**To:** Design
**Subject:** Kick-off, pop-out mouse toy for cats

Cats left alone indoors get bored, and they soon ignore a toy that repeats itself. We want a battery floor toy: a dome with six holes round its side, and a mouse that darts out of one hole, goes back in, and next appears where the cat doesn't expect it. We plan 100,000 a year.

**Play**
- The mouse comes at least 40 mm clear of the wall, in 0.6 s or less.
- It can be ready at any other hole within 2 s.
- It pushes with at least 1 N throughout its stroke.
- A chirp calls the cat. The owner can silence it separately from switching play on and off.
- Play stops by itself after 15 minutes.

**Cats**
- A cat stands on top: 50 N.
- With the mouse out, she tugs it outward with 20 N, lifts it with 10 N or bats it sideways with 10 N.
- If she holds on, neither paw nor drive may suffer.
- Idle holes must not let claws reach the works. Expect fur and litter dust.

**Owner**
- The toy runs on ordinary household cells, with 15 hours of play from a set. The cells can be reached only with a tool.
- Toy and cells together weigh no more than 1 kg.
- The mouse can be changed by hand, without tools.

**Packing**
- The toy goes into our existing carton, 240 x 240 x 120 mm inside, with the mouse drawn in.

**Our shop**
We are toy moulders who assemble by hand, with screwdrivers and small presses. Our machines prefer moulds that simply open and close, so every side slide needs a good reason.

---

**One mouse or six**

The carton sets the outline. I take a dome 230 mm across and 104.4 mm high, label bead included, which leaves 5 mm a side and 15.6 mm above.

Six holes suggest six mice, each with its own actuator. A mouse about 54 mm long, its stem and a slide put the nose 126 mm ahead of the slide's pivot. Drawn in, that assembly spans nearly the whole inner space and passes the centre, so six of them would cross. I therefore use one mouse on a turret that turns to the chosen hole.

The slide motor could stand still and drive through the turret's centre, but then every turn of the turret would also turn the crank unless both motors ran together. I put it on the turret. It needs two wires and the position sensors need four. Six stations span 300°, so the turret doesn't need endless rotation. It gets 304° and a six-way flat cable, coiled about three turns round a drum like a clock spring. That avoids a slip ring, which would collect dust.

**Driving the mouse out, and holding it there**

A rack would give the stroke, but a 20 N tug would run its gears backwards unless I added a brake. A crank puts pivot, crank pin and rod in line at each end of the stroke, so a straight pull makes no torque there. A 36 mm crank gives 72 mm of stroke, with a 72 mm rod. The nose then stands about 48 mm outside the wall at its own height. Drawn in, it lies 68.6 mm from the centre, and the hole sleeves begin at 72.5 mm.

The motor is a 130-size brushed type giving about 0.7 mN m at 10,000 rpm. A belt (3.5:1) and two gear stages (4:1 and 10.8:1) make 151:1. At 75% efficiency the crank gets 0.7 x 151 x 0.75 = 79 mN m. At the worst crank angle the slide moves 1.12 times as fast as the crank pin, so the push is 0.079 / (0.036 x 1.12) = 2.0 N. At 390°/s, half a turn takes 0.46 s.

The round belt slips at about 2 mN m, before the motor stalls at 2.4 mN m on tired cells. A held mouse therefore feels about 5.5 N in mid-stroke. Near the dead centres the crank multiplies that force. The controller calls a stroke blocked after one second and turns the crank back. Three blocked moves in a row end play.

**The lane beside the centre**

On the turret's centreline, the mouse's trough would leave about 50 mm on either side. Moved 18 mm off centre, it leaves about 68 mm on one side, where the upright motor, gears and sensor board fit together. The mouse then crosses each hole at asin(18 / 86.8) = 12°, so each sleeve has a funnel at its inner end.

A hood turns with the turret, 1.5 mm behind the sleeves, and covers the idle holes but for about 3 mm at the top. Its ledges also hold the slider down. When a cat lifts the nose with 10 N, the 47 mm slider levers against them with 10 x 124.5 / 47 = 26 N.

**Turning and stopping**

The turret uses the same motor and belt, then a worm and a 60-tooth wheel: 210:1. At 34% efficiency that gives 0.7 x 210 x 0.34 = 50 mN m. The turning mass is about 0.2 kg at a radius of some 45 mm. Reaching 240°/s in 0.1 s takes 0.2 x 0.045² x 42 = 17 mN m, and friction on the post adds a few more. The farthest hole is 300 / 240 = 1.25 s away, plus the slow approach.

The worm matters most when the cat bats the mouse. Ten newtons at the tip of the mouse's core, 135.5 mm out, make 1.36 N m. At the wheel's 24 mm radius that is 56 N. One acetal tooth, 4 mm wide, would see about 56 / (4 x 0.8 x 0.42) = 42 MPa. That is below acetal's yield of about 65 MPa, but high for daily bats: the tooth's fatigue has to be worked out, and the wheel may need a wider face. The worm's lead angle is 5.7°, so it holds while friction stays above about 0.1. The controller also shorts the motor.

Six vanes under the wheel pass a light sensor. The turret slows at a vane's edge and stops in its 1 mm slit. One longer vane marks the end station, and a lug stops overtravel.

**Cells**

A motor delivering 0.73 W at about half efficiency draws 0.24 A at 6 V. With the electronics I count 0.27 A, or 4.1 Ah in 15 hours. AA cells hold roughly 2.5 Ah. Four D cells weigh about 560 g and would take the toy past 1 kg. Four C cells hold 7 Ah and weigh 268 g.

They lie two by two in an off-centre bay, beside the turret's gear case. The bay's roof is 1.3 mm below the turret, so the cells set the height of everything above. Two tabs and one screw hold the door.

**Pieces and their moulds**

Shells, case and turret are ABS, 1.8 to 2 mm thick in the main. The dome's holes widen both ways from their narrowest line, so the mould halves meet inside them and only the button holes need a slide. A tunnel behind each hole would lock the dome in its mould. The six sleeves are therefore separate and glued in.

Gears, slider and rod pair acetal with PA6, which wears better than acetal on itself. The slider and the turret's wheel are black, because their vanes must stop infrared light. The worm and the pulleys need side jaws for thread and grooves, and the stem a slide to core the bore for its thread. The two driven axles are steel wire, and the contacts are stamped, nickel-plated steel.

The stem is acetal, 6 mm at its thinnest and 7 mm at its root. The mouse is a hollow ABS core under plush, with an M4 stud that engages 8 mm of thread. A tapered socket covers the stud, and two fingers click into the stem's nose to keep the mouse level. The controller is to bring the mouse out for changing when both buttons are held.

**Wiring, assembly and service**

The main board sits in the base, with small plugs for cells, buttons, index sensor, turret motor and speaker. The button leads have a loop so that the dome can lift off.

Assembly runs upward: contacts, speaker and main board; turret drive and its case; flat cable; turret, crank and gears; slide motor and cover; belt, sensor board, slider, hood and stem. Both axes can be tested before the dome goes on. The slider is drawn in, and the dome comes down and takes six screws from below.

The turret belt can be changed through a window in its case, and the slide belt lies open once stem and hood are off. Both jobs mean removing the dome, whose screws are under the glued feet, so a repair needs new feet.

**Check against the brief**

- Carton: met, 230 x 230 x 104.4 mm.
- Reach 40 mm: met, about 48 mm at the nose's height.
- Out in 0.6 s: 0.46 s at running speed, plus the motor's start; to be tested.
- Any hole in 2 s: from fully out, 0.46 s to draw in and 1.25 s to turn leave 0.29 s for starting and the slow approach over the last 18° to 30°. The approach speed has to be worked out, and the whole move tested.
- Push 1 N: met by calculation, 2.0 N at the worst angle.
- Mass 1 kg: about 870 g with the cells, when I add up the pieces; to be weighed.
- 15 hours: 4.1 Ah of a nominal 7 Ah; to be tested as the cells run down.
- Cells behind a tool, mouse changed by hand, separate sound button: met; what the buttons do is up to the controller, to be tested.
- 15-minute stop, and a hole the cat doesn't expect: controller functions, to be tested.
- Chirp: the speaker has no grille, so loudness is to be tested.
- 50 N on top: the dome's bosses stand on towers directly over the feet; the crown's stiffness is to be tested.
- 20 N tug: not shown yet; the rod would buckle at 30 N if loaded straight. The gears are safe: fully out is as far as the slide can go, so a tug only draws a crank that stopped short on to its dead centre. But it compresses the rod, which is 6 mm wide. At the 2.2 mm that its eye has under the crank pin's screw, with free ends and 1,200 MPa for moist PA6, it would buckle at π² x 1,200 x 5.3 / 72² = 12 N. Between its eyes the rod is therefore 3 mm thick, which gives 12 x (3 / 2.2)³ = 30 N and clears the lid by 1.7 mm. But the slider takes the rod's pin 5 to 10 mm above the rod's middle, so a tug bends the rod as well. That stress must be calculated before the test, and may call for a thicker rod. Its eyes stiffen the ends and the lid limits a bow, but I don't count on either. A hard tug will also drag so light a toy across the floor.
- 10 N up or sideways: at the tip of the core this would put 10 x 70.5 / 12.3 = 57 MPa in a stem 5 mm at its thinnest, close to acetal's yield and too much for a load that comes every day. At 6 mm that section sees 10 x 70.5 / 21.2 = 33 MPa, and the flute in the stem's root 10 x 80.5 / 22.3 = 36 MPa. That is over half the yield, and the flute's edges raise it; to be tested with repeated loads, and the flute made shallower if the root cracks.
- Held mouse: not met. It feels 5.5 N in mid-stroke, more near the ends, where drawing in also compresses the rod; to be tested with a padded probe. Nothing caps the force there, so rod and slider need a sprung link that gives way before a paw or the rod suffers. Its force and travel have to be worked out, with a solid stop for the tug, and it may cost room under the hood.
- Claws, fur and litter: the hood covers idle holes but for about 3 mm at the top, and the slider's 9.6 mm slot can admit fur; to be tested.

The tightest fit is the turret's stop. I estimate 2.3° of room either way before the mouse brushes a sleeve, and slit, gear play and run-on may use 2° of it. Both are estimates, so the error has to be measured over many stops before release; if it is larger, the approach must be slower or the slit narrower.

The link is still missing from the model that follows. It holds up the release, because a paw depends on it.

design.py (build123d, millimetres) builds the pieces and their assembly, and ends with product, the parts list, where each made piece names the folder of its shop programs. Its other words: bodies: what moves as one, the first standing still; joins: how the copies of a body hold; joints: a tree, each at 0 in the pose drawn; flexible: thin and springy; loops: pins that close a linkage; couples: gears, screws, belts and cables; followers: pushed along until they touch; cables: drawn only; order: each copy with the way it comes from, and how far; show: about six seconds of the product at work; in_place: wound, tied or threaded where it sits; carries: the load of its use; yearly: how many are made in a year; spec: the ratings, loads, sizes and flows of such a product; turn: leaves its place by turning; drives: what moves each axis; tools: tool points with their payload. Part 1 of 3:

FILE: design.py
"""Pop-out mouse cat toy: a turret inside a dome picks one of six holes, and a crank drives the lure out through it."""

import functools
import math

from build123d import *


# ---------------------------------------------------------------- mouldings and screws
WALL = 2.0  # dome, base, door
INNER_WALL = 1.8  # mouldings inside
RIB = 1.4
DRAFT = 0.6  # degrees, on ribs, bosses and bores
SCREW_D = 2.6  # tapping screws for plastics
PILOT_D, CLEAR_D, BOSS_D = 2.1, 2.9, 6.0
PIVOT_SCREW_D, PIVOT_SCREW_L, PIVOT_PITCH, PIVOT_PILOT_D = 2.3, 5.0, 0.91, 1.85  # washer-head screws on the pivots and the index board
PIVOT_HEAD_D, PIVOT_HEAD_H, PIVOT_PLAY = 8.0, 1.6, 0.15

# ---------------------------------------------------------------- dome
# Dome, base and turret drive have their own frame: buttons at +x, battery bay at +y.
HOUSING_TURN = 48
RIM_R, RIM_Z, HEIGHT = 115, 3, 104
DOME_CURVE = [(RIM_R, RIM_Z), (107, 69), (69, HEIGHT), (0, HEIGHT)]  # Bezier handles of the outline
HOLES, FIRST_HOLE = 6, 30
HOLE_Z, HOLE_W, HOLE_H, HOLE_LIP = 67, 38, 33, 1.0
MOUTH_X, MOUTH_LEAN = 86.8, 40  # plane of a hole's narrowest line, on which the mould's halves shut
LIP_OUT, LIP_UP, LIP_W, LIP_H = 4.1, 4.6, 3.2, 5.4  # how a hole widens from there, upward outside and downward inside
OVAL_L, OVAL_W, OVAL_TURN, OVAL_BEAD, OVAL_RISE = 75, 25.5, 90, 0.9, 0.4
FOOT_R, FOOT_D = 105, 14  # six feet
FOOT_ANGLES = [90 + side * a for a in (44, 101, 152) for side in (1, -1)]
TOWER_Z, TOWER_D, WELL_D, DOME_PILOT, FITTINGS_TOP = 20, 9.0, 5.9, 16, 52  # screw towers over the feet

# ---------------------------------------------------------------- sleeves
SLEEVE_W, SLEEVE_H, SPIGOT_WALL, SPIGOT_L, SPIGOT_PLAY = 43.8, 34.2, 1.1, 1.1, 0.05
FLANGE_W, FLANGE_H, FLANGE_Z, FLANGE_T, GLUE_LINE = 49, 42, 64.5, 1.4, 0.02  # lies on the dome's wall all round the hole
THROAT_X, THROAT_LEAN = 72.5, 20  # plane of a sleeve's inner end
FLARE_W, FLARE_H = 3.0, 0.5  # a funnel that gathers the lure, a side

# ---------------------------------------------------------------- buttons, at the back
BUTTON_Y, BUTTON_Z, BUTTON_D, BUTTON_L, BUTTON_PLAY = 6.5, 15, 7.0, 3.6, 0.3  # flush, out of a paw's way
BUTTON_SEAT_X, BUTTON_FLANGE_D, BUTTON_FLANGE_T = 109.4, 10.4, 1.2
BUTTON_SEAT_YS = [side * (BUTTON_Y + edge) for side in (-1, 1) for edge in (-4.6, 4.9)]
TACT_W, TACT_H, TACT_BODY, TACT_KNOB, TACT_TRAVEL = 6.0, 5.0, 3.5, 3.5, 0.25  # tactile switch 6 x 6 x 5
TACT_PITCH, TACT_ROWS, TACT_LEG_W, TACT_LEG_L = 6.5, 4.5, 0.7, 3.5
BOARD_T = 1.6
KEY_BOARD_W, KEY_BOARD_H, KEY_BOARD_NOTCH = 27, 15, 2.5
KEY_BOARD_X = BUTTON_SEAT_X - BUTTON_FLANGE_T - BUTTON_PLAY - TACT_H
KEY_RIB_X, KEY_RIB_Y, KEY_RIB_Z, KEY_RIB_L = 107.3, 12.7, 8.3, 17
BACKSTOP_L, BACKSTOP_Z, BACKSTOP_GAP = 5, 9.4, 0.2
KEY_PADS, KEY_PAD_HOLE = [(0, y) for y in (-2.8, 0, 2.8)], 0.8

# ---------------------------------------------------------------- base, battery bay and door, underneath
FLOOR_Z = RIM_Z + WALL
BASE_R, BASE_RIB_Z = RIM_R - WALL - 0.5, 7.4
CELL_D, CELL_L, NUB_D, NUB_L = 26.2, 50.0, 7.0, 1.6  # IEC LR14 (C) cell
BAY_Y, BAY_L, BAY_W, BAY_TOP, BAY_ROUND = 58, 109, 54.6, 32.4, 11
CELL_Z, ROW_PITCH = 19.1, 26.6
ROWS = [BAY_Y - ROW_PITCH / 2, BAY_Y + ROW_PITCH / 2]
DOOR_L, DOOR_W, DOOR_GAP = 113, 59, 0.25
EAR_Y, EAR_D, EAR_TOP, EAR_SINK = 94, 10.0, 7.2, 2.4
TAB_X, TAB_W, TAB_REACH, TAB_T, TAB_LIFT = 35.5, 14, 2.5, 1.5, 0.2
GRID_PITCH_X, GRID_PITCH_Y, GRID_L, GRID_H, GRID_RIB = 12.5, 9.5, 94, 0.9, 1.2
GRID_ROWS, GRID_COLUMNS = 4, 7
CONTACT_X, CONTACT_T, CONTACT_W = 54.2, 0.5, 14  # back of the contact plates
CONTACT_LOW, CONTACT_HIGH, TAG_W, TAG_TOP, TAG_HOLE_Z, TAG_HOLE_D = 7.3, 26.5, 4, 33, 30.8, 1.6
DIMPLE_D, DIMPLE_H, BARB, BARB_OUT, CONTACT_ROUND = 4.0, 1.2, 0.4, 0.35, 0.25  # the barbs cut into the sides of their slots
RAIL_X, RAIL_SLOT_X, RAIL_W, RAIL_LAP = 51.5, 53.1, 3.4, 1.8
SPRING_D, SPRING_WIRE, SPRING_FREE, SPRING_COILS = 8.0, 0.7, 12, 4
PLUS_X = CONTACT_X - CONTACT_T - DIMPLE_H
SPRING_L = CONTACT_X - CONTACT_T + PLUS_X - 2 * CELL_L

# ---------------------------------------------------------------- main board, plugs, speaker
MAIN_BOARD_AT, MAIN_BOARD_Z, MAIN_BOARD_W, MAIN_BOARD_L = (70, -10), 11.6, 42, 68
MAIN_BOARD_SCREWS, MAIN_BOARD_RESTS = [(-16, -29), (16, 29)], [(-19.5, 31.5), (19.5, -31.5), (-19.5, 0)]
PLUG_PITCH, SOCKET_W, SOCKET_H, PLUG_TOP, SOCKET_OFFSET, PLUG_HOLE_D = 2.0, 4.5, 6.0, 8.0, 0.55, 0.75  # JST PH
SOCKETS = {"battery": (2, 3, 29, 0), "keys": (3, 16, 16, 90), "index": (3, -16, 14, 90), "drive": (4, -16, -19.5, 90)}  # ways, x, y, turn
RIBBON_WAYS, RIBBON_PITCH, RIBBON_W, RIBBON_T = 6, 1.0, 7, 0.3  # flat flexible cable
RIBBON_SOCKET_AT, RIBBON_SOCKET_W, RIBBON_SOCKET_H, RIBBON_SOCKET_FLOOR = (-14.5, -10), 3.0, 5.1, 1.6
SPEAKER_AT, SPEAKER_Z, SPEAKER_D, SPEAKER_H, SPEAKER_RIM = (0, -85), 11.1, 28, 5, 1.1
GASKET_W, GASKET_T, BASKET_DEPTH, BASKET_FLOOR_D, MAGNET_D = 2, 0.6, 2.6, 22, 13.5
SPEAKER_VENTS, SPEAKER_SEATS = 6, 3
WIRE_D, WIRE_BEND = 1.0, 3.6
WIRE_CLIP_AT, WIRE_CLIP_GAP = (21, SPEAKER_AT[1]), 3.8

# ---------------------------------------------------------------- bought motor and sensor
MOTOR_D, MOTOR_FLATS, MOTOR_L, MOTOR_CAP = 20.1, 15.1, 25, 5  # 130-size can
MOTOR_BOSS_D, MOTOR_BOSS_H, MOTOR_SHAFT_L, MOTOR_TAB_X, MOTOR_TAB_L = 6.1, 1.6, 9, 6.6, 3
SENSOR_L, SENSOR_W, SENSOR_H, SENSOR_GAP, SENSOR_FLOOR = 6.4, 4.2, 5.4, 3.0, 1.2
SENSOR_LEGS, SENSOR_LEG_L, LEG_HOLE_D = [(-2.5, 1.25), (-2.5, -1.25), (2.5, -1.25), (2.5, 1.25)], 3, 0.8
VANE_T, BOARD_PEG_D, BOARD_PEG_HOLE = 1.2, 2.0, 2.1

# ---------------------------------------------------------------- belts and gears
AXLE_D, AXLE_BORE, PRESS_BORE, AXLE_CHAMFER = 2.0, 2.2, 1.94, 0.3
BUSH_D, BUSH_L, BUSH_FLANGE_D, BUSH_FLANGE_T, BUSH_SEAT, END_PLAY = 4.0, 2.0, 5.6, 0.5, 3.92, 0.2
BELT_D, BELT_SPAN, SMALL_PULLEY_D, LARGE_PULLEY_D = 1.2, 26, 6.0, 21.0  # pulleys at the cord's middle
PULLEY_T, LARGE_HUB_L, BELT_OFFSET = 3.6, 3.0, 6.3  # belt plane from the motor's front
GROOVE_ANGLE, GROOVE_RELIEF, GROOVE_FLOOR_W, PULLEY_DISH = 20, 0.4, 0.5, 0.9  # the cord wedges between the flanks, clear of the floor
MODULE, PRESSURE_ANGLE, SHIFT, BACKLASH, FACE = 0.8, 20, 0.3, 0.16, 4.0
PINION_TEETH, WHEEL_TEETH, CRANK_TEETH, HUB_TEETH = 10, 40, 108, 60
PINION_FACE, GEAR_HUB_L, GEAR_HUB_D, NECK_D, GEAR_DISH = 5.0, 5.8, 5.0, 10.4, 1.1
WORM_D, WORM_L, WORM_THREAD_L, WORM_BACKLASH = 8.0, 16, 13, 0.18

# ---------------------------------------------------------------- turret drive
CASE_X, CASE_FRONT, CASE_BACK, CASE_ROUND, CASE_FILLET = 41, -67, 27.3, 8.5, 0.6
DECK_Z, SPLIT_Z, CASE_TOP, TURRET_Z = 9, 20, 34, 35.5
DECK_TOP = DECK_Z + INNER_WALL
CASE_SCREWS = [(x, y) for x in (-32.5, 32.5) for y in (18.8, -58.5)]
CASE_DOWELS = [(-33, -8), (30, -30)]
CASE_NOTCHES = [(0, 10, 14), (-44, 8, 17)]  # y, width, floor
CASE_WINDOW_Y, CASE_WINDOW_W, CASE_WINDOW_H = -35, 32, 16
POST_D, POST_TOP, WASHER_D, WASHER_T = 12, 30, 18, 0.5
HUB_D, HUB_SPIGOT_D, HUB_PLAY, HUB_SCREW_R, HUB_SCREW_ANGLES, COLLAR_D = 16.3, 14.5, 0.25, 10.6, (-45, 70, 185), 28
VANE_R, VANE_Z, VANE_ANGLE, HOME_VANE, HOME_EXTRA = 21.8, 14.2, 18, 2, 12  # a vane reaches so far to each side of its station
SLIT_W, SLIT_TURN = 1.0, 0.6  # the slit in its middle lies where the lure has the same room at both sides
INDEX_BOARD_T, INDEX_BOARD_XS, INDEX_BOARD_W = 1.0, (-4.5, 16.5), 15  # about its sensor
INDEX_SCREW_AT, INDEX_PEGS, INDEX_PADS = (8.2, 0), [(0, -5.2), (0, 5.2)], [(14.5, y) for y in (-2.8, 0, 2.8)]
POCKET_R, POCKET_Z, POCKET_WALL, DRUM_D, DRUM_WALL = 24.8, 26.8, 1.6, 27.4, 1.2  # the ribbon lies between drum and pocket as a clock spring
DRUM_SLIT_ANGLE, DRUM_SLIT_LEAN, DRUM_SLIT_W, RIBBON_TURNS = 38, 55, 1.4, 3
TRENCH_Y, TRENCH_W, TRENCH_NOSE, TRENCH_RIB_XS, TRENCH_RIB_LAP = -20, 2.6, 0.6, (24, 29, 34), 0.15  # staggered ribs grip the ribbon's outer end
STOP_R, STOP_D, STOP_H, STOP_GAP, TURRET_RANGE, OVERRUN = 19.3, 3.9, 3.6, 50, (-122, 182), 3
PAD_R, PAD_ANGLES, BAY_PAD_Y, PAD_D, PAD_GAP = 38, (210, 312), 44, 5, 0.3  # three pads steady the turret
MOTOR_RIB_XS = (5, 15)
WORM_Y, WORM_BELT_X, WORM_AXLE_X, WORM_AXLE_L = -(HUB_TEETH * MODULE + WORM_D) / 2, -22, -24.5, 36
WORM_BUSH_X = WORM_L / 2 + END_PLAY + BUSH_FLANGE_T
TURRET_MOTOR_X, TURRET_MOTOR_Y = WORM_BELT_X + BELT_OFFSET, WORM_Y - BELT_SPAN
COLLAR_Z, RIBBON_Z = SPLIT_Z + FACE / 2 + 2 * END_PLAY, POCKET_Z + RIBBON_W / 2  # the ribbon stands on the pocket's floor, below the case's top

# ---------------------------------------------------------------- turret and lure slide
TURRET_R, COVER_Z, COVER_RIM_H = 72.5, 47.2, 2
TURRET_TOP, COVER_TOP = TURRET_Z + WALL, COVER_Z + INNER_WALL
WINDOW_R, WINDOW_W, WINDOWS, WALL_GAP = 58, 18, [(38, 80), (150, 32)], 84  # first angle and span of the windows in the floor
COVER_WINDOWS, COVER_WINDOW_D = [(-51, 10), (41, 36)], 28
COVER_SCREW_R, COVER_SCREW_ANGLES = 66, (-62, 15, 135, 200)
LANE_X, LURE_Z = -18, 66  # the lure runs a little beside the turret's axis, toward -y
CRANK_Y, CRANK_R, ROD_L = -48, 36, 72
STROKE = 2 * CRANK_R
CRANK_Z, CRANK_FACE, CRANK_WEB, CRANK_HUB_L, STUB_D, THRUST_R, CRANK_RIBS = 37.9, 3.6, 1.6, 2.2, 6.0, 38, 6
PIN_D, PIN_PLAY, EYE_D, SHOULDER_D, ROD_Z, ROD_T, ROD_BAR_T, ROD_W = 5.2, 0.24, 8.6, 7.0, 42.5, 2.2, 3.0, 6.0  # the rod is thicker between its eyes
SECOND_AXLE_ANGLE, FIRST_AXLE_ANGLE, SLIDE_MOTOR_ANGLE = 15, 45, 75
GEAR_PIN_Z, GEAR_PIN_L, GEAR_PIN_SEAT, HUMP_Z = 36.3, 20, 2.04, 53.4  # ISO 2338 pin 2 x 20, shut in between two blind seats
MOTOR_SEAT_Z, MOTOR_SEAT_Y, MOTOR_PLAY, CRADLE_H, CAP_WALL = 42.8, 4.2, 0.15, 3.5, 1.5
MOTOR_FRONT_Z = MOTOR_SEAT_Z + MOTOR_L
SLIDE_BELT_Z = MOTOR_FRONT_Z + BELT_OFFSET
SPUR_WHEEL_Z = CRANK_Z + 0.05
UPPER_GEAR_Z = HUMP_Z - BUSH_FLANGE_T - END_PLAY - GEAR_HUB_L / 2
PULLEY_BUSH_Z = SLIDE_BELT_Z - PULLEY_T / 2 - LARGE_HUB_L - END_PLAY - BUSH_FLANGE_T
GEAR_AXLE_Z = UPPER_GEAR_Z - GEAR_HUB_L / 2
GEAR_AXLE_L = SLIDE_BELT_Z + PULLEY_T / 2 - GEAR_AXLE_Z
RIBBON_SLOT_AT, LEAD_WINDOW_AT, LEAD_WINDOW = (10.3, 2), (29.5, 7), (10, 22)
SLIDER_FRONT, SLIDER_BACK, SLIDER_W, SLIDER_T, SLIDER_PLAY, SLIDER_BOSS_D, SLIDER_BOSS_H = 46, 1, 22, 1.6, 0.15, 8, 5
RUNNER_T, RUNNER_H, PYLON_L, PYLON_W, PYLON_WALL = 1.6, 4.8, 22, 5.4, 1.6
ARM_Y, ARM_W, ARM_Z, RISER_X, VANE_X, VANE_TIP, VANE_TOP = -2, 6.6, 2.6, 21, 26.3, 5.7, 11.4  # the slider's vane, from its pin and underside
SENSOR_LEAD = 2.5  # the vane cuts a beam so far before the stroke's end
PIN_Y = CRANK_Y - CRANK_R + ROD_L  # the slider's pin with the lure out
SLIDER_Z, CHANNEL_L = COVER_TOP + 0.05, 122
STUB_TOP, CRANK_PIN_TOP, ROD_PIN_TOP = CRANK_Z + CRANK_HUB_L + PIVOT_PLAY, ROD_Z + ROD_T + PIVOT_PLAY, SLIDER_Z + SLIDER_BOSS_H + PIVOT_PLAY
TURRET_BOARD_AT, TURRET_BOARD_Z = (LANE_X + VANE_X, PIN_Y + ARM_Y + CRANK_R), 51.2
TURRET_BOARD_OUTLINE = [(-4, -40), (4.5, -40), (13.5, -31), (13.5, 10), (4.5, 19), (4.5, 40), (-4, 40)]
TURRET_SENSORS = [(0, side * (CRANK_R + ARM_W / 2 - 0.3 - SENSOR_LEAD)) for side in (-1, 1)]  # out, in
TURRET_RIBBON_AT, MOTOR_SOCKET_AT, TURRET_SCREW_AT, TURRET_PEGS = (8.6, -20), (8.6, -8), (8.6, 4), [(0, -29), (0, 29)]

# ---------------------------------------------------------------- hood
HOOD_Z, HOOD_TOP, HOOD_WALL, HOOD_GAP, HOOD_ROUND = 48, 80, 1.2, 1.5, 4  # it turns so close behind the sleeves
HOOD_RIB_R, HOOD_RIB_ANGLES = 70, (-40, 30, 100, 170, 230)
TROUGH_W, TROUGH_Y, TROUGH_DRAFT, TROUGH_Z, TROUGH_FLOOR_W, LEDGE_X = 39.4, 38.5, 5, 52.3, 11, 8.6  # clears the mouse however it is turned
LEDGE_Z = SLIDER_Z + RUNNER_H + 0.25  # the ledges keep the slider down
SLOT_W, SLOT_FRONT, SLOT_TOP = 9.6, -51, 56.6
HOOD_SCREW_X, HOOD_SCREW_YS, HOOD_PEG_Y = 14.2, [(-1, -48), (-1, 30), (1, -48), (1, -22)], -35  # side, y

# ---------------------------------------------------------------- stem and mouse
# Their frame starts on the collar's face; +x points out of the dome.
COLLAR_Y, STEM_D, STEM_ROOT_D = -84, 6.0, 7.0  # it thickens toward its root
FLUTE_X, FLUTE_W, FLUTE_TOP = -29, 1.2, -0.4  # a flute cores the root out from below
COLLAR_ROWS = [(0, 4.8), (-5, 5.2), (-10, 4.8), (-14, 3.7), (-19, STEM_D / 2)]  # x, radius
STEM_SCREW_X, SHOE_H, SHOE_WALL, SHOE_WEB, PEG_D = -52, 7.6, 1.8, 1.8, 2.4  # its shoe straddles the slider's pylon
NOSE_D, NOSE_L, NOSE_TAPER, NOSE_CHAMFER, NOSE_PLAY = 8.4, 11, 3, 0.6, 0.05  # the nose stands in the mouse's socket
DETENT_DEPTH, GROOVE_X, BEAD_X, FINGER_X, FINGER_W, FINGER_T = 0.42, 6, 8.2, 10.2, 4.5, 1.2  # two fingers click in with the mouse level
LURE_THREAD_D, LURE_PITCH, STUD_L, STUD_X, COLLAR_TAP_L = 4.0, 0.7, 16, 3, 9.1  # M4, right-hand: two diameters of it fit in the nose
TAP_DRILL_D, TAP_DRILL_L, COLLAR_CORE_D, COLLAR_CORE_X = 3.3, 10.3, 2.9, -15
SOCKET_L, STUD_BOSS_D, STUD_BOSS_FLATS, PLUG_RIB = NOSE_L + 0.2, 7.2, 6.2, (13.1, 4.2)
RUMP_ROWS = [(0, 7), (2.5, 9), (7, 9.9), (18, 10.6)]  # x, half width of the core
HEAD_HANDLES = [(18, 10.6), (38, 10.6), (44, 5), (51.5, 2.8), (51.5, 0)]  # Bezier handles of the head
HOLLOW_ROWS = [(2.4, 6.7), (4.5, 7.3), (8.5, 7.7), (18, 8.2), (28, 7.7), (38, 5.6), (45, 2.7), (47.5, 1.2)]
MOUSE_FLAT, LAP_L = 0.79, 2.0  # height to width
PILE = 2.7
EAR_X, EAR_ANGLE, MOUSE_EAR_D, EAR_ROOT_D, EAR_DEPTH, FELT_T = 40, 42, 8.6, 3.8, 2.8, 1.0
EYE_X, EYE_ANGLE, EYE_L, EYE_W = 47, 42, 5.4, 2.4


# ================================================================ places
def polar(r, angle, origin=(0, 0)):
    return origin[0] + r * math.cos(math.radians(angle)), origin[1] + r * math.sin(math.radians(angle))


def tan(angle):
    return math.tan(math.radians(angle))


FEET = [polar(FOOT_R, a) for a in FOOT_ANGLES]
CRANK_AT = (LANE_X, CRANK_Y)
SECOND_AXLE_AT = polar(MODULE * (CRANK_TEETH + PINION_TEETH) / 2, SECOND_AXLE_ANGLE, CRANK_AT)
FIRST_AXLE_AT = polar(MODULE * (WHEEL_TEETH + PINION_TEETH) / 2, FIRST_AXLE_ANGLE, SECOND_AXLE_AT)
SLIDE_MOTOR_AT = polar(BELT_SPAN, SLIDE_MOTOR_ANGLE, FIRST_AXLE_AT)
GEAR_ROOMS = [(SECOND_AXLE_AT, MODULE * WHEEL_TEETH + 3.6), (FIRST_AXLE_AT, MODULE * PINION_TEETH + 4.6)]
HUB_SCREWS = [polar(HUB_SCREW_R, a) for a in HUB_SCREW_ANGLES]
COVER_SCREWS = [polar(COVER_SCREW_R, a) for a in COVER_SCREW_ANGLES]
HOOD_SCREWS = [(LANE_X + side * HOOD_SCREW_X, y) for side, y in HOOD_SCREW_YS]
HOOD_PEG_AT = (LANE_X + HOOD_SCREW_X, HOOD_PEG_Y)
MOTOR_SOCKET_PINS = [(MOTOR_SOCKET_AT[0], MOTOR_SOCKET_AT[1] + side * PLUG_PITCH / 2) for side in (-1, 1)]
PYLON_Y, PYLON_H = COLLAR_Y - STEM_SCREW_X - PIN_Y, LURE_Z - SHOE_WEB / 2 - SLIDER_Z
RAILS = [(1, y, CONTACT_W) for y in ROWS] + [(-1, BAY_Y, CONTACT_W + ROW_PITCH)]  # end of the bay, y, width of the plate


def socket_pins(name):
    ways, x, y, turn = SOCKETS[name]
    return [polar((k - (ways - 1) / 2) * PLUG_PITCH, turn, (x, y)) for k in range(ways)]


# ================================================================ features
def boss(d, root, tip, mode=Mode.ADD, draft=DRAFT):
    """A round feature along z, d across at its root and drafted toward its tip."""
    radii = (d / 2, d / 2 - abs(tip - root) * tan(draft))
    with Locations((0, 0, (root + tip) / 2)):
        Cone(*(radii if tip > root else radii[::-1]), abs(tip - root), mode=mode)


def plain(d, z0, z1, mode=Mode.ADD):
    """A pin, a pin hole or a low round step, without draft."""
    with Locations((0, 0, (z0 + z1) / 2)):
        Cylinder(d / 2, abs(z1 - z0), mode=mode)


def block(length, width, z0, z1, mode=Mode.ADD):
    """A low pad or a window, without draft."""
    with Locations((0, 0, (z0 + z1) / 2)):
        Box(length, width, abs(z1 - z0), mode=mode)


def drafted(outline, root, tip, draft=DRAFT):
    """The solid of an outline that stands at its root and is drafted toward its tip."""
    with BuildPart() as prism:
        extrude(outline, abs(tip - root), taper=draft)
    return Pos(0, 0, root) * (prism.part if tip > root else prism.part.mirror(Plane.XY))


def rib(length, width, root, tip, mode=Mode.ADD, radius=0, draft=DRAFT):
    """A drafted rib, pad or pocket, length by width at its root."""
    with BuildSketch() as outline:
        RectangleRounded(length, width, radius) if radius else Rectangle(length, width)
    add(drafted(outline.sketch, root, tip, draft), mode=mode)


def ring(outer, inner, root, tip):
    """A drafted round wall, as a solid of its own."""
    with BuildPart() as wall:
        boss(outer, root, tip)
        boss(inner + 2 * abs(tip - root) * tan(DRAFT), tip, root, Mode.SUBTRACT)
    return wall.part


def lead_in(d, z, way):
    """Chamfer at the mouth of a bore; way is +1 if the mouth looks up."""
    boss(d + 0.6, z, z - 0.4 * way, Mode.SUBTRACT, 45)


def pilot(mouth, end, d=PILOT_D):
    """The drafted hole that a tapping screw cuts into, eased at its mouth."""
    boss(d, mouth, end, Mode.SUBTRACT)
    lead_in(d, mouth, math.copysign(1, mouth - end))


def peg(d, root, tip):
    """A pin with a chamfered end."""
    way = math.copysign(0.3, tip - root)
    plain(d, root, tip - way)
    boss(d, tip - way, tip, draft=45)


def gear_outline(teeth, shift, backlash):
    """Involute teeth with round roots; one tooth points along +x."""
    pitch, angle = MODULE * teeth / 2, math.radians(PRESSURE_ANGLE)
    base, root, tip = pitch * math.cos(angle), pitch - MODULE * (1.25 - shift), pitch + MODULE * (1 + shift)
    thickness = MODULE * (math.pi / 2 + 2 * shift * math.tan(angle)) - backlash / 2
    involute = lambda a: math.tan(a) - a
    half = lambda r: math.degrees(thickness / 2 / pitch + involute(angle) - involute(math.acos(min(base / r, 1))))
    foot = max(base, root + 0.2 * MODULE)
    flank = [(r, half(r)) for r in (foot, (foot + tip) / 2, tip)]
    with BuildSketch() as outline:
        with BuildLine():
            for k in range(teeth):
                a, step = 360 * k / teeth, 360 / teeth
                for side in (-1, 1):
                    ThreePointArc(*[polar(r, a + side * h) for r, h in flank])
                ThreePointArc(polar(tip, a - half(tip)), polar(tip, a), polar(tip, a + half(tip)))
                ThreePointArc(polar(foot, a + half(foot)), polar(root, a + step / 2), polar(foot, a + step - half(foot)))
        make_face()
    return outline.sketch


# ================================================================ dome
@functools.cache
def dome_body(inset=0.0):
    """The dome's solid, inset from its skin."""
    skin = Edge.make_bezier(*DOME_CURVE)
    points = [skin @ (k / 14) + (skin % (k / 14)).rotate(Axis.Z, 90) * inset for k in range(1, 14)]
    start = skin % 0
    foot, top = (RIM_R - inset / start.Y, RIM_Z), (0, HEIGHT - inset)
    with BuildPart() as body:
        with BuildSketch(Plane.XZ):
            with BuildLine():
                Spline(foot, *points, top, tangents=[start, (-1, 0)]) if inset else Bezier(*DOME_CURVE)
                Polyline(top, (0, RIM_Z), foot)
            make_face()
        revolve(axis=Axis.Z)
    return body.part


def leaning(x, lean, z=HOLE_Z):
    """A plane across a hole's axis whose top leans inward."""
    return Plane(origin=(x, 0, z), x_dir=(0, 1, 0), z_dir=(1, 0, tan(lean)))


def hole_cutter():
    """A hole along +x: it widens both ways from its mouth, so that the mould needs no slide."""
    with BuildPart() as cutter:
        for way in (-1, 0, 1):
            with BuildSketch(leaning(MOUTH_X + way * LIP_OUT, MOUTH_LEAN, HOLE_Z + way * LIP_UP)):
                Ellipse(HOLE_W / 2 + abs(way) * LIP_W, (HOLE_H / 2 + abs(way) * LIP_H) * math.hypot(1, tan(MOUTH_LEAN)))
        loft(ruled=True)
    return cutter.part


def hole_prism(width, height, z):
    """An oval along +x, through the dome's wall."""
    with BuildPart() as prism:
        with BuildSketch(Plane.YZ.offset(RIM_R / 2)):
            with Locations((0, z)):
                Ellipse(width / 2, height / 2)
        extrude(amount=RIM_R / 2)
    return prism.part


@functools.cache
def dome_fittings():
    """Screw bosses and the ribs behind the buttons: they hang from the wall."""
    with BuildPart() as fittings:
        with Locations(*[Rot(0, 0, angle) * Pos(FOOT_R, 0) for angle in FOOT_ANGLES]):
            boss(BOSS_D, FITTINGS_TOP, TOWER_Z)
            with Locations((BOSS_D / 2 + 1, 0)):
                rib(BOSS_D, RIB + 0.2, TOWER_Z + 15, TOWER_Z)
            pilot(TOWER_Z, TOWER_Z + DOME_PILOT)
        # Two slotted ribs take the key board
        with Locations(*[(KEY_RIB_X, side * KEY_RIB_Y) for side in (-1, 1)]):
            rib(KEY_RIB_L, INNER_WALL + 0.1, FITTINGS_TOP, KEY_RIB_Z)
        with Locations((KEY_BOARD_X - BOARD_T / 2, 0)):
            rib(BOARD_T + 0.35, 2 * KEY_BOARD_W, KEY_RIB_Z, BUTTON_Z + KEY_BOARD_H / 2 - KEY_BOARD_NOTCH, Mode.SUBTRACT)
        # The buttons' flanges rest on four narrow seats
        with Locations(*[(BUTTON_SEAT_X + 2.9, y) for y in BUTTON_SEAT_YS]):
            rib(6, RIB + 0.2, BUTTON_Z + 10, KEY_RIB_Z)
        add(dome_body(WALL / 2), mode=Mode.INTERSECT)
    return fittings.part


@functools.cache
def oval_bead():
    with BuildPart() as bead:
        with BuildSketch(Plane.XY.offset(HEIGHT - 10)):
            Ellipse(OVAL_L / 2 + OVAL_BEAD / 2, OVAL_W / 2 + OVAL_BEAD / 2, rotation=OVAL_TURN)
            Ellipse(OVAL_L / 2 - OVAL_BEAD / 2, OVAL_W / 2 - OVAL_BEAD / 2, rotation=OVAL_TURN, mode=Mode.SUBTRACT)
        extrude(amount=12)
        add(dome_body(-OVAL_RISE), mode=Mode.INTERSECT)
        add(dome_body(WALL / 2), mode=Mode.SUBTRACT)
    return bead.part


def make_dome():
    with BuildPart() as dome:
        add(dome_body())
        add(dome_body(WALL), mode=Mode.SUBTRACT)
        with PolarLocations(0, HOLES, FIRST_HOLE):
            add(hole_cutter(), mode=Mode.SUBTRACT)
        skin = dome.faces().sort_by(SortBy.AREA)[-1]
        fillet([e for e in skin.edges() if abs(e.center().Z - HOLE_Z) <= HOLE_H / 2 + 1 and abs(e.center().Y) > 1], HOLE_LIP)
        add(oval_bead())
        add(dome_fittings())
        with Locations(*[Location((RIM_R - 2.5, side * BUTTON_Y, BUTTON_Z), (0, 90, 0)) for side in (-1, 1)]):
            Cylinder(BUTTON_D / 2 + 0.2, 6, mode=Mode.SUBTRACT)
    return dome.part


def oval(x, lean, width, height, z=HOLE_Z):
    """A leaning section that is an oval of that size, seen along a hole's axis."""
    wide, high = width / 2, height / 2 * math.hypot(1, tan(lean))
    with BuildSketch(leaning(x, lean, z)) as section:
        with BuildLine():
            Spline(*[(wide * math.sin(k * math.pi / 12), high * math.cos(k * math.pi / 12)) for k in range(24)], periodic=True)
        make_face()
    return section.sketch


@functools.cache
def funnel():
    """The bore of a sleeve; it runs on past the mouth."""
    beyond = 0.5
    a, b = HOLE_W / 2 - SPIGOT_PLAY - SPIGOT_WALL, HOLE_H / 2 - SPIGOT_PLAY - SPIGOT_WALL
    lean = math.degrees(math.atan(tan(MOUTH_LEAN) + beyond * (tan(MOUTH_LEAN) - tan(THROAT_LEAN))))
    with BuildPart() as cone:
        for x, tilt, flare in ((THROAT_X, THROAT_LEAN, 1), (MOUTH_X + beyond * (MOUTH_X - THROAT_X), lean, -beyond)):
            add(oval(x, tilt, 2 * (a + flare * FLARE_W), 2 * (b + flare * FLARE_H)))
        loft(ruled=True)
    return cone.part


def under_skin(depth):
    return Rot(0, 0, 180) * dome_body(depth)


def make_sleeve():
    mouth_w, mouth_h, face = HOLE_W - 2 * SPIGOT_PLAY, HOLE_H - 2 * SPIGOT_PLAY, WALL + GLUE_LINE
    with BuildPart() as spigot:  # it fills the flared hole, which centres it all round
        add(oval(MOUTH_X - LIP_OUT, MOUTH_LEAN, mouth_w + 2 * LIP_W, mouth_h + 2 * LIP_H, HOLE_Z - LIP_UP))
        add(oval(MOUTH_X, MOUTH_LEAN, mouth_w, mouth_h))
        add(oval(MOUTH_X + LIP_OUT, MOUTH_LEAN, mouth_w - 0.2, mouth_h - 0.2))
        loft(ruled=True)
        add(under_skin(WALL - SPIGOT_L), mode=Mode.INTERSECT)
        add(under_skin(face + FLANGE_T / 2), mode=Mode.SUBTRACT)
    with BuildPart() as flange:
        add(hole_prism(FLANGE_W, FLANGE_H, FLANGE_Z))
        add(under_skin(face + FLANGE_T), mode=Mode.SUBTRACT)
    with BuildPart() as sleeve:
        add(oval(THROAT_X - 1, THROAT_LEAN, SLEEVE_W, SLEEVE_H))
        add(oval(THROAT_X + 30, THROAT_LEAN, SLEEVE_W + 60 * tan(DRAFT), SLEEVE_H + 60 * tan(DRAFT)))
        loft(ruled=True)
        add(flange.part)
        add(under_skin(face), mode=Mode.INTERSECT)
        add(spigot.part)
        add(funnel(), mode=Mode.SUBTRACT)
        split(bisect_by=leaning(THROAT_X + 0.1, THROAT_LEAN))
    return sleeve.part


def make_button():
    with BuildPart() as button:
        plain(BUTTON_FLANGE_D, -BUTTON_FLANGE_T, 0)
        boss(BUTTON_D, 0, BUTTON_L)
        fillet(button.edges().sort_by(Axis.Z)[-1], 0.5)
        plain(2.6, -BUTTON_FLANGE_T, BUTTON_L - WALL, Mode.SUBTRACT)
    return button.part


# ================================================================ base and battery bay
def bay_body(grow):
    with BuildPart() as body:
        with Locations((0, BAY_Y)):
            rib(BAY_L + 2 * grow, BAY_W + 2 * grow, FLOOR_Z, BAY_TOP + grow)
        fillet(body.faces().sort_by(Axis.Z)[-1].edges().filter_by(Axis.X), BAY_ROUND + grow)
    return body.part


@functools.cache
def bay_room():
    """The room for the cells, less the divider and the slotted rails of the contacts."""
    with BuildPart() as room:
        add(bay_body(0))
        with Locations((0, BAY_Y)):
            rib(2 * CELL_L - 8, RIB, BAY_TOP, CELL_Z + 6, Mode.SUBTRACT)
        for end, y, width in RAILS:
            with Locations(*[(end * (RAIL_X + 2), y + side * (width / 2 - RAIL_LAP + RAIL_W / 2)) for side in (-1, 1)]):
                rib(4.4, RAIL_W + 0.4, BAY_TOP, CONTACT_LOW + 0.2, Mode.SUBTRACT)
    with BuildPart() as slots:
        for end, y, width in RAILS:
            with Locations((end * (RAIL_SLOT_X + 1), y)):
                rib(2.4, width + 0.4, CONTACT_LOW, CONTACT_HIGH)
        add(bay_body(0), mode=Mode.INTERSECT)
    return room.part + slots.part


def tag_windows():
    """Windows at the top of the bay's end wall, where the leads are soldered to the tags."""
    with BuildPart() as windows:
        with Locations(*[(BAY_L / 2 + 1, y) for y in ROWS]):
            rib(7, TAG_W + 3.5, BAY_TOP + INNER_WALL + 1, CONTACT_HIGH + 0.5, draft=4)
    return windows.part


def ear_outline(grow):
    with BuildSketch() as outline:
        with Locations((0, EAR_Y)):
            Circle(EAR_D / 2 + grow)
        with Locations((0, (EAR_Y + BAY_Y + DOOR_W / 2 - 1) / 2)):
            Rectangle(EAR_D + 2 * grow, EAR_Y - BAY_Y - DOOR_W / 2 + 1)
    return outline.sketch


def make_base():
    door_edge = BAY_Y - DOOR_W / 2
    with BuildPart() as base:
        plain(2 * BASE_R, RIM_Z, FLOOR_Z)
        add(ring(2 * FOOT_R + RIB, 2 * FOOT_R - RIB, FLOOR_Z, BASE_RIB_Z))
        with Locations(*FEET):
            boss(TOWER_D, FLOOR_Z, TOWER_Z)
            boss(WELL_D, RIM_Z, TOWER_Z - WALL, Mode.SUBTRACT)
            plain(CLEAR_D, RIM_Z, TOWER_Z, Mode.SUBTRACT)
            add(ring(FOOT_D + 2.3, FOOT_D + 0.2, RIM_Z, RIM_Z - 1.2))
        # Battery bay, with a ledge for the door
        with Locations((0, BAY_Y)):
            block(DOOR_L + 2 * WALL, DOOR_W + 2 * WALL, FLOOR_Z, FLOOR_Z + WALL)
        add(bay_body(INNER_WALL))
        with Locations((0, EAR_Y)):
            boss(EAR_D + 6, FLOOR_Z, EAR_TOP + INNER_WALL)
            boss(BOSS_D, EAR_TOP + INNER_WALL, EAR_TOP + 9)
            pilot(EAR_TOP, EAR_TOP + 7.5)
            boss(EAR_D + 2.6, RIM_Z, EAR_TOP, Mode.SUBTRACT)
        with Locations((0, BAY_Y)):
            block(DOOR_L + 2 * DOOR_GAP, DOOR_W + 2 * DOOR_GAP, RIM_Z, FLOOR_Z, Mode.SUBTRACT)
        extrude(Pos(0, 0, RIM_Z) * ear_outline(DOOR_GAP), WALL, mode=Mode.SUBTRACT)
        add(bay_room(), mode=Mode.SUBTRACT)
        add(tag_windows(), mode=Mode.SUBTRACT)
        with Locations(*[(side * TAB_X, door_edge) for side in (-1, 1)]):
            block(TAB_W + 1, 6, FLOOR_Z, FLOOR_Z + 3, Mode.SUBTRACT)
        with Locations((0, BAY_PAD_Y)):
            boss(PAD_D, BAY_TOP + INNER_WALL, TURRET_Z - PAD_GAP, draft=30)
        # Posts for the turret drive and the boards, and the speaker's seat
        with Locations(*CASE_SCREWS):
            boss(BOSS_D, FLOOR_Z, SPLIT_Z - WALL)
            pilot(SPLIT_Z - WALL, FLOOR_Z)
        with Locations(MAIN_BOARD_AT):
            with Locations(*MAIN_BOARD_SCREWS):
                boss(BOSS_D, FLOOR_Z, MAIN_BOARD_Z)
                pilot(MAIN_BOARD_Z, FLOOR_Z - 0.6)
            with Locations(*MAIN_BOARD_RESTS):
                boss(2.6, FLOOR_Z, MAIN_BOARD_Z)
        with Locations(*[(KEY_BOARD_X - BOARD_T / 2 + 0.6, side * BUTTON_Y) for side in (-1, 1)]):
            block(5, RIB, FLOOR_Z, BUTTON_Z - KEY_BOARD_H / 2 - 0.05)
        with Locations(*[(KEY_BOARD_X - BOARD_T - BACKSTOP_GAP - BACKSTOP_L / 2, side * BUTTON_Y) for side in (-1, 1)]):  # they take a finger's push
            block(BACKSTOP_L, INNER_WALL, FLOOR_Z, BACKSTOP_Z - 2)
            rib(BACKSTOP_L, INNER_WALL, BACKSTOP_Z - 2, BACKSTOP_Z)
            rib(BACKSTOP_L - 0.1, INNER_WALL - 0.1, BACKSTOP_Z, BACKSTOP_Z + 0.8, draft=30)
        with Locations(WIRE_CLIP_AT):
            with GridLocations(0, WIRE_CLIP_GAP + RIB, 1, 2):
                rib(4, RIB, FLOOR_Z, DECK_Z - 0.2)
        with Locations(SPEAKER_AT):
            add(ring(SPEAKER_D + 3.2, SPEAKER_D + 0.02, FLOOR_Z, SPEAKER_Z))
            with PolarLocations(SPEAKER_D / 2 - 0.4, SPEAKER_SEATS, 180 / SPEAKER_SEATS):
                rib(2.6, RIB, FLOOR_Z, SPEAKER_Z - SPEAKER_RIM)
            with Locations((SPEAKER_D / 2, 0)):
                rib(6, 6, SPEAKER_Z, FLOOR_Z, Mode.SUBTRACT)
    return base.part


def make_battery_door():
    with BuildPart() as door:
        with BuildSketch(Plane.XY.offset(RIM_Z)):
            with Locations((0, BAY_Y)):
                RectangleRounded(DOOR_L, DOOR_W, 0.5)
            add(ear_outline(0))
        extrude(amount=WALL)
        with Locations((0, EAR_Y)):
            boss(EAR_D - 0.4, FLOOR_Z, EAR_TOP, draft=2)
            boss(WELL_D, RIM_Z, RIM_Z + EAR_SINK, Mode.SUBTRACT, 2)
            plain(CLEAR_D, RIM_Z, EAR_TOP, Mode.SUBTRACT)
        with BuildSketch(Plane.XY.offset(FLOOR_Z)):  # the grid bears the cells
            with Locations((0, BAY_Y)):
                with GridLocations(0, GRID_PITCH_Y, 1, GRID_ROWS):
                    Rectangle(GRID_L, GRID_RIB)
                with GridLocations(GRID_PITCH_X, 0, GRID_COLUMNS, 1):
                    Rectangle(GRID_RIB, (GRID_ROWS - 1) * GRID_PITCH_Y)
        extrude(amount=GRID_H)
        with Locations(*[(side * (CONTACT_X - 0.6), BAY_Y) for side in (-1, 1)]):  # these keep the contacts in their slots
            block(1.2, BAY_W - 6, FLOOR_Z, CONTACT_LOW - 0.1)
        with Locations(*[(side * TAB_X, BAY_Y - DOOR_W / 2) for side in (-1, 1)]):
            with Locations((0, 1)):
                block(TAB_W, 2, FLOOR_Z, FLOOR_Z + TAB_LIFT + TAB_T)
            with Locations((0, -TAB_REACH / 2)):
                block(TAB_W, TAB_REACH, FLOOR_Z + TAB_LIFT, FLOOR_Z + TAB_LIFT + TAB_T)
    return door.part


def make_foot():
    with BuildPart() as foot:
        plain(FOOT_D, 0, RIM_Z)
    return foot.part


def contact_outline(width, tag):
    """A contact plate about the cells' axes, with a barb at each edge."""
    low, high, x = CONTACT_LOW - CELL_Z, CONTACT_HIGH - CELL_Z, width / 2
    side = [(x - BARB, low), (x - BARB, low + 3), (x + BARB_OUT, low + 3), (x + BARB_OUT, low + 4), (x - BARB, low + 7), (x - BARB, high)]
    side += [(TAG_W / 2, high), (TAG_W / 2, TAG_TOP - CELL_Z)] if tag else []
    return side + [(-px, py) for px, py in side[::-1]]


def contact_plate(width, dimples, tag):
    with BuildPart() as plate:
        with BuildSketch():
            outline = Polygon(*contact_outline(width, tag), align=None)
            fillet(outline.vertices(), CONTACT_ROUND)
            if tag:
                with Locations((0, TAG_HOLE_Z - CELL_Z)):
                    Circle(TAG_HOLE_D / 2, mode=Mode.SUBTRACT)
        extrude(amount=CONTACT_T)
        with Locations(*[(x, 0) for x in dimples]):
            boss(DIMPLE_D + 2 * DIMPLE_H, CONTACT_T, CONTACT_T + DIMPLE_H, draft=45)
            boss(DIMPLE_D + 2 * DIMPLE_H, 0, DIMPLE_H, Mode.SUBTRACT, 45)
    return plate.part


def make_battery_terminal():
    return contact_plate(CONTACT_W, [0], True)


def make_battery_bridge():
    return contact_plate(CONTACT_W + ROW_PITCH, [-ROW_PITCH / 2, ROW_PITCH / 2], False)


def make_battery_spring():
    with BuildPart() as spring:
        plain(SPRING_D, 0, SPRING_L)
        plain(SPRING_D - 2 * SPRING_WIRE, 0, SPRING_L, Mode.SUBTRACT)
    return spring.part


# ================================================================ belts and gears
def pulley(pitch_d, hub_d, hub_l):
    """A vee pulley about z = 0, with its hub at +z."""
    floor, rim, foot = (pitch_d - BELT_D) / 2 - GROOVE_RELIEF, pitch_d / 2 + 1, GROOVE_FLOOR_W / 2
    lip = foot + (rim - floor) * tan(GROOVE_ANGLE)
    with BuildPart() as wheel:
        with BuildSketch(Plane.XZ):
            Polygon((0, -PULLEY_T / 2), (rim, -PULLEY_T / 2), (rim, -lip), (floor, -foot), (floor, foot), (rim, lip), (rim, PULLEY_T / 2), (0, PULLEY_T / 2), align=None)
        revolve(axis=Axis.Z)
        boss(hub_d, PULLEY_T / 2, PULLEY_T / 2 + hub_l)
        plain(PRESS_BORE, -PULLEY_T, PULLEY_T + hub_l, Mode.SUBTRACT)
        lead_in(PRESS_BORE, PULLEY_T / 2 + hub_l, 1)
        lead_in(PRESS_BORE, -PULLEY_T / 2, -1)
    return wheel.part


def dish(outer, inner, face, depth):
    """A ring-shaped pocket that leaves a web between hub and rim."""
    add(ring(outer, inner, face, face - depth), mode=Mode.SUBTRACT)


def make_motor_pulley():
    return pulley(SMALL_PULLEY_D, 4.8, 2.4)


def make_large_pulley():
    with BuildPart() as wheel:
        add(pulley(LARGE_PULLEY_D, 5.6, LARGE_HUB_L))
        for side in (-1, 1):
            dish(LARGE_PULLEY_D - 5, 5.6, side * PULLEY_T / 2, side * PULLEY_DISH)
    return wheel.part


def make_pinion():
    with BuildPart() as gear:
        extrude(gear_outline(PINION_TEETH, SHIFT, BACKLASH), PINION_FACE / 2, both=True)
        plain(GEAR_HUB_D, -GEAR_HUB_L / 2, GEAR_HUB_L / 2)
        plain(PRESS_BORE, -GEAR_HUB_L, GEAR_HUB_L, Mode.SUBTRACT)
        for side in (-1, 1):
            lead_in(PRESS_BORE, side * GEAR_HUB_L / 2, side)
    return gear.part


def make_spur_wheel():
    """Wheel and pinion in one, which runs on a fixed pin; the pinion stands on z = 0."""
    middle, top = UPPER_GEAR_Z - SPUR_WHEEL_Z, HUMP_Z - 2 * END_PLAY - SPUR_WHEEL_Z
    with BuildPart() as gear:
        extrude(gear_outline(PINION_TEETH, SHIFT, BACKLASH), PINION_FACE)
        extrude(Pos(0, 0, middle) * gear_outline(WHEEL_TEETH, -SHIFT, BACKLASH), FACE / 2, both=True)
        for side in (-1, 1):
            boss(MODULE * WHEEL_TEETH - 6.5, middle + side * FACE / 2, middle + side * (FACE / 2 - GEAR_DISH), Mode.SUBTRACT)
        boss(NECK_D, middle, PINION_FACE)
        boss(NECK_D - 2 * RIB, middle + FACE / 2, PINION_FACE + INNER_WALL, Mode.SUBTRACT)
        boss(GEAR_HUB_D, PINION_FACE + INNER_WALL, top)
        plain(AXLE_BORE, 0, top, Mode.SUBTRACT)
        lead_in(AXLE_BORE, 0, -1)
    return gear.part


def make_worm():
    lead = math.pi * MODULE
    root, tip = WORM_D / 2 - 1.25 * MODULE, WORM_D / 2 + MODULE
    half = lambda r: lead / 4 + WORM_BACKLASH / 4 + (r - WORM_D / 2) * tan(PRESSURE_ANGLE)
    with BuildPart() as groove:
        with BuildLine() as path:
            Helix(lead, lead, WORM_D / 2)
        with BuildSketch(Plane.XZ):
            Polygon((root, -half(root)), (tip + 0.2, -half(tip + 0.2)), (tip + 0.2, half(tip + 0.2)), (root, half(root)), align=None)
        sweep(path=path.wire(), is_frenet=True)
    with BuildPart() as worm:
        with Locations(Rot(0, 0, 90)):
            plain(2 * tip, -WORM_THREAD_L / 2, WORM_THREAD_L / 2)
        for turn in range(-4, 4):
            add(Pos(0, 0, turn * lead) * groove.part, mode=Mode.SUBTRACT)
        for side in (-1, 1):
            with Locations(Rot(0, 0, 90)):
                plain(2 * root - 0.6, side * WORM_THREAD_L / 2, side * WORM_L / 2)
            lead_in(PRESS_BORE, side * WORM_L / 2, side)
        plain(PRESS_BORE, -WORM_L, WORM_L, Mode.SUBTRACT)
    return worm.part


def make_axle_bush():
    """Its flange stands on z = 0 and takes the thrust of a wheel's hub."""
    with BuildPart() as bush:
        plain(BUSH_FLANGE_D, 0, BUSH_FLANGE_T)
        peg(BUSH_D, 0, -BUSH_L)
        plain(AXLE_BORE, -BUSH_L, BUSH_FLANGE_T, Mode.SUBTRACT)
        lead_in(AXLE_BORE, BUSH_FLANGE_T, 1)
    return bush.part


def axle(length):
    with BuildPart() as pin:
        plain(AXLE_D, 0, length)
        chamfer(pin.edges().filter_by(GeomType.CIRCLE), AXLE_CHAMFER)
    return pin.part


def make_worm_axle():
    return axle(WORM_AXLE_L)


def make_gear_axle():
    return axle(GEAR_AXLE_L)


# ================================================================ turret drive
def case_window(way):
    """Half of the window in the case's side, through which the belt is changed."""
    with BuildPart() as window:
        with Locations((1 - CASE_X, CASE_WINDOW_Y)):
            rib(5, CASE_WINDOW_W, SPLIT_Z, SPLIT_Z + way * CASE_WINDOW_H / 2, draft=4)
    return window.part

def case_half(back, way):
    """One half of the gear case, from the split to its back, with the saddles of worm and motor. way: +1 for the upper half."""
    inside, middle = back - way * INNER_WALL, (CASE_FRONT + CASE_BACK) / 2
    with BuildPart() as half:
        with Locations((0, middle)):
            rib(2 * CASE_X, CASE_BACK - CASE_FRONT, SPLIT_Z, back, radius=CASE_ROUND, draft=1)
            fillet(half.edges().filter_by_position(Axis.Z, back - 0.01, back + 0.01), INNER_WALL + CASE_FILLET)
            rib(2 * (CASE_X - INNER_WALL), CASE_BACK - CASE_FRONT - 2 * INNER_WALL, SPLIT_Z, inside, Mode.SUBTRACT, CASE_ROUND - INNER_WALL, 1)
            fillet(half.faces().filter_by(Plane.XY).filter_by_position(Axis.Z, inside - 0.01, inside + 0.01).edges(), CASE_FILLET)
        with Locations(*[(side * (WORM_BUSH_X + 1.1), WORM_Y - 0.6) for side in (-1, 1)]):
            rib(2.4, 8.4, inside, SPLIT_Z)
        with Locations((TURRET_MOTOR_X - 0.9, TURRET_MOTOR_Y), (TURRET_MOTOR_X + MOTOR_L + 0.9, TURRET_MOTOR_Y)):
            rib(1.7, 10.6, inside, SPLIT_Z)
        with Locations(*[(TURRET_MOTOR_X + x, TURRET_MOTOR_Y) for x in MOTOR_RIB_XS]):
            rib(RIB, 12, inside, SPLIT_Z + way * MOTOR_FLATS / 2)  # they bear on the can's flats
        for y, d, length in ((WORM_Y, BUSH_D, WORM_L + 8), (TURRET_MOTOR_Y, MOTOR_BOSS_D + 0.04, 2 * MOTOR_L - 8)):
            with Locations(Location((0, y, SPLIT_Z), (0, 90, 0))):
                Cylinder(d / 2, length, mode=Mode.SUBTRACT)
        with Locations(*CASE_DOWELS):
            boss(5, inside, SPLIT_Z)
        add(case_window(way), mode=Mode.SUBTRACT)
        with Locations((WORM_BELT_X - 1, WORM_Y)):  # room for the large pulley, and for the belt to pass over its rim
            block(PULLEY_T + 4, LARGE_PULLEY_D - 2, back, inside, Mode.SUBTRACT)
    return half.part


def case_notches():
    """Ways out for the leads of the index board and the motor."""
    with BuildPart() as notches:
        for y, width, floor in CASE_NOTCHES:
            with Locations((CASE_X - 1, y)):
                rib(5, width, SPLIT_Z, floor, draft=4)
    return notches.part


def make_drive_deck():
    with BuildPart() as deck:
        add(case_half(DECK_Z, -1))
        boss(POST_D, DECK_TOP, POST_TOP)
        chamfer(deck.edges().sort_by(Axis.Z)[-1], 0.5)
        boss(POST_D - 2 * INNER_WALL + 0.2, DECK_Z, POST_TOP, Mode.SUBTRACT)
        with Locations(*CASE_SCREWS):  # cups that sit on the base's posts
            boss(BOSS_D + 3.6, DECK_TOP, SPLIT_Z)
            boss(BOSS_D + 0.1, DECK_Z, SPLIT_Z - WALL, Mode.SUBTRACT)
            plain(CLEAR_D, DECK_Z, SPLIT_Z, Mode.SUBTRACT)
            lead_in(BOSS_D + 0.1, DECK_Z, -1)
        with Locations(*CASE_DOWELS):
            peg(PEG_D, SPLIT_Z, SPLIT_Z + 2.5)
            boss(PILOT_D, DECK_Z, SPLIT_Z - WALL, Mode.SUBTRACT)
        with Locations((VANE_R, 0)):  # seat of the index board, with windows for its solder joints
            with Locations(*INDEX_PEGS):
                peg(BOARD_PEG_D, DECK_TOP, DECK_TOP + INDEX_BOARD_T + 0.8)
            with Locations(INDEX_SCREW_AT):
                boss(BOSS_D - 0.8, DECK_Z, FLOOR_Z + 0.4)
                pilot(DECK_TOP, DECK_TOP + INDEX_BOARD_T - PIVOT_SCREW_L - 0.5, PIVOT_PILOT_D)
            block(SENSOR_L + 1.6, SENSOR_W + 1, DECK_Z, DECK_TOP, Mode.SUBTRACT)
            with Locations(INDEX_PADS[1]):
                block(3, 9, DECK_Z, DECK_TOP, Mode.SUBTRACT)
        add(case_notches(), mode=Mode.SUBTRACT)
    return deck.part


def ribbon_pocket(grow):
    """The ribbon's round pocket and the trench that leads out of it, grown by a wall."""
    top, start, end = CASE_TOP - grow, DRUM_D / 2 - 4, CASE_X + 1 - 1.25 * grow
    with BuildPart() as pocket:
        boss(2 * (POCKET_R + grow), top, POCKET_Z - grow)
        with Locations(((start + end) / 2, TRENCH_Y)):
            rib(end - start, TRENCH_W + 2 * grow, top, POCKET_Z - grow)
        if not grow:  # the ribbon leaves the trench over a rounded nose
            fillet(pocket.edges().sort_by_distance((math.sqrt(POCKET_R**2 - (TRENCH_Y + TRENCH_W / 2) ** 2), TRENCH_Y + TRENCH_W / 2, RIBBON_Z))[0], TRENCH_NOSE)
    return pocket.part


def make_drive_cover():
    inside, under, stop_z = CASE_TOP - INNER_WALL, POCKET_Z - POCKET_WALL, SPLIT_Z + FACE / 2 + 1
    spread = STOP_GAP / 2 - 2 * math.degrees(math.asin(STOP_D / 2 / STOP_R))
    with BuildPart() as cover:
        add(case_half(CASE_TOP, 1))
        add(ribbon_pocket(POCKET_WALL))
        with Locations((0, CASE_BACK - 2.5)):  # joins the pocket to the back wall
            rib(20, 3, inside, under)
        add(ribbon_pocket(0), mode=Mode.SUBTRACT)
        with Locations(*[(x, TRENCH_Y + (-1) ** k * (1 - TRENCH_RIB_LAP)) for k, x in enumerate(TRENCH_RIB_XS)]):
            rib(RIB, 2, POCKET_Z, CASE_TOP - 0.5)
        boss(COLLAR_D + 3.6, under, COLLAR_Z)  # the collar keeps the hub down
        boss(COLLAR_D + 0.2, POCKET_Z, SPLIT_Z, Mode.SUBTRACT)
        with Locations(*[polar(STOP_R, 180 + side * spread) for side in (-1, 1)]):
            boss(STOP_D + 0.05, under, stop_z)
        with Locations((-polar(STOP_R, spread)[0], 0)):  # a web makes one stop of the two pins
            rib(INNER_WALL, 2 * polar(STOP_R, spread)[1], under, stop_z)
        with Locations(*CASE_SCREWS):
            boss(BOSS_D + 3.6, inside, SPLIT_Z)
            boss(WELL_D + 0.2, CASE_TOP, SPLIT_Z + WALL, Mode.SUBTRACT)
            plain(CLEAR_D, SPLIT_Z, CASE_TOP, Mode.SUBTRACT)
        with Locations(*CASE_DOWELS):
            boss(PEG_D + 0.16, SPLIT_Z, inside - 1, Mode.SUBTRACT)
        with Locations(*[polar(PAD_R, a) for a in PAD_ANGLES]):
            boss(PAD_D, CASE_TOP, TURRET_Z - PAD_GAP, draft=30)
    return cover.part


def make_hub_gear():
    low, web = DECK_TOP + WASHER_T, (SPLIT_Z - 1, SPLIT_Z + 1)
    slit = math.degrees(SLIT_W / 2 / VANE_R)
    with BuildSketch() as vanes:  # the controller slows at a vane's edge, and stops in its slit
        for k in range(HOLES):
            station = HOUSING_TURN + SLIT_TURN + k * 360 / HOLES
            early = VANE_ANGLE + HOME_EXTRA * (k == HOME_VANE)  # the end station's vane begins early, which marks it before the stop is met
            for start, end in ((station - early, station - slit), (station + slit, station + VANE_ANGLE)):
                Polygon((0, 0), polar(2 * VANE_R, start), polar(2 * VANE_R, end), align=None)
        Circle(VANE_R + VANE_T / 2, mode=Mode.INTERSECT)
        Circle(VANE_R - VANE_T / 2, mode=Mode.SUBTRACT)
    with BuildPart() as hub:
        extrude(Pos(0, 0, SPLIT_Z) * gear_outline(HUB_TEETH, 0, WORM_BACKLASH), FACE / 2, both=True)
        boss(MODULE * HUB_TEETH - 6, SPLIT_Z - FACE / 2, web[0], Mode.SUBTRACT)
        dish(MODULE * HUB_TEETH - 6, COLLAR_D + 3.4, SPLIT_Z + FACE / 2, 1)
        add(drafted(vanes.sketch, SPLIT_Z - FACE / 2, VANE_Z))
        boss(DRUM_D, SPLIT_Z + FACE / 2, TURRET_Z)  # the ribbon's drum, with a slit for its inner end
        boss(DRUM_D - 2 * DRUM_WALL - 0.2, TURRET_Z, web[1], Mode.SUBTRACT)
        with Locations(Location(polar((DRUM_D - DRUM_WALL) / 2, DRUM_SLIT_ANGLE), DRUM_SLIT_ANGLE + DRUM_SLIT_LEAN)):
            rib(6, DRUM_SLIT_W, TURRET_Z, POCKET_Z, Mode.SUBTRACT)
        boss(HUB_D, web[0], low)
        boss(HUB_D, web[1], TURRET_Z)
        peg(HUB_SPIGOT_D, TURRET_Z, TURRET_TOP - 0.2)
        with Locations(*HUB_SCREWS):
            boss(BOSS_D - 0.4, web[1], TURRET_Z)
            pilot(TURRET_Z, web[1] + 2)
        with Locations(polar(STOP_R, HOUSING_TURN + 180 - STOP_GAP / 2 - TURRET_RANGE[1] - OVERRUN)):
            boss(STOP_D + 0.05, web[1], web[1] + STOP_H)
        boss(POST_D + HUB_PLAY, low, TURRET_TOP, Mode.SUBTRACT)
        lead_in(POST_D + HUB_PLAY, low, -1)
    return hub.part
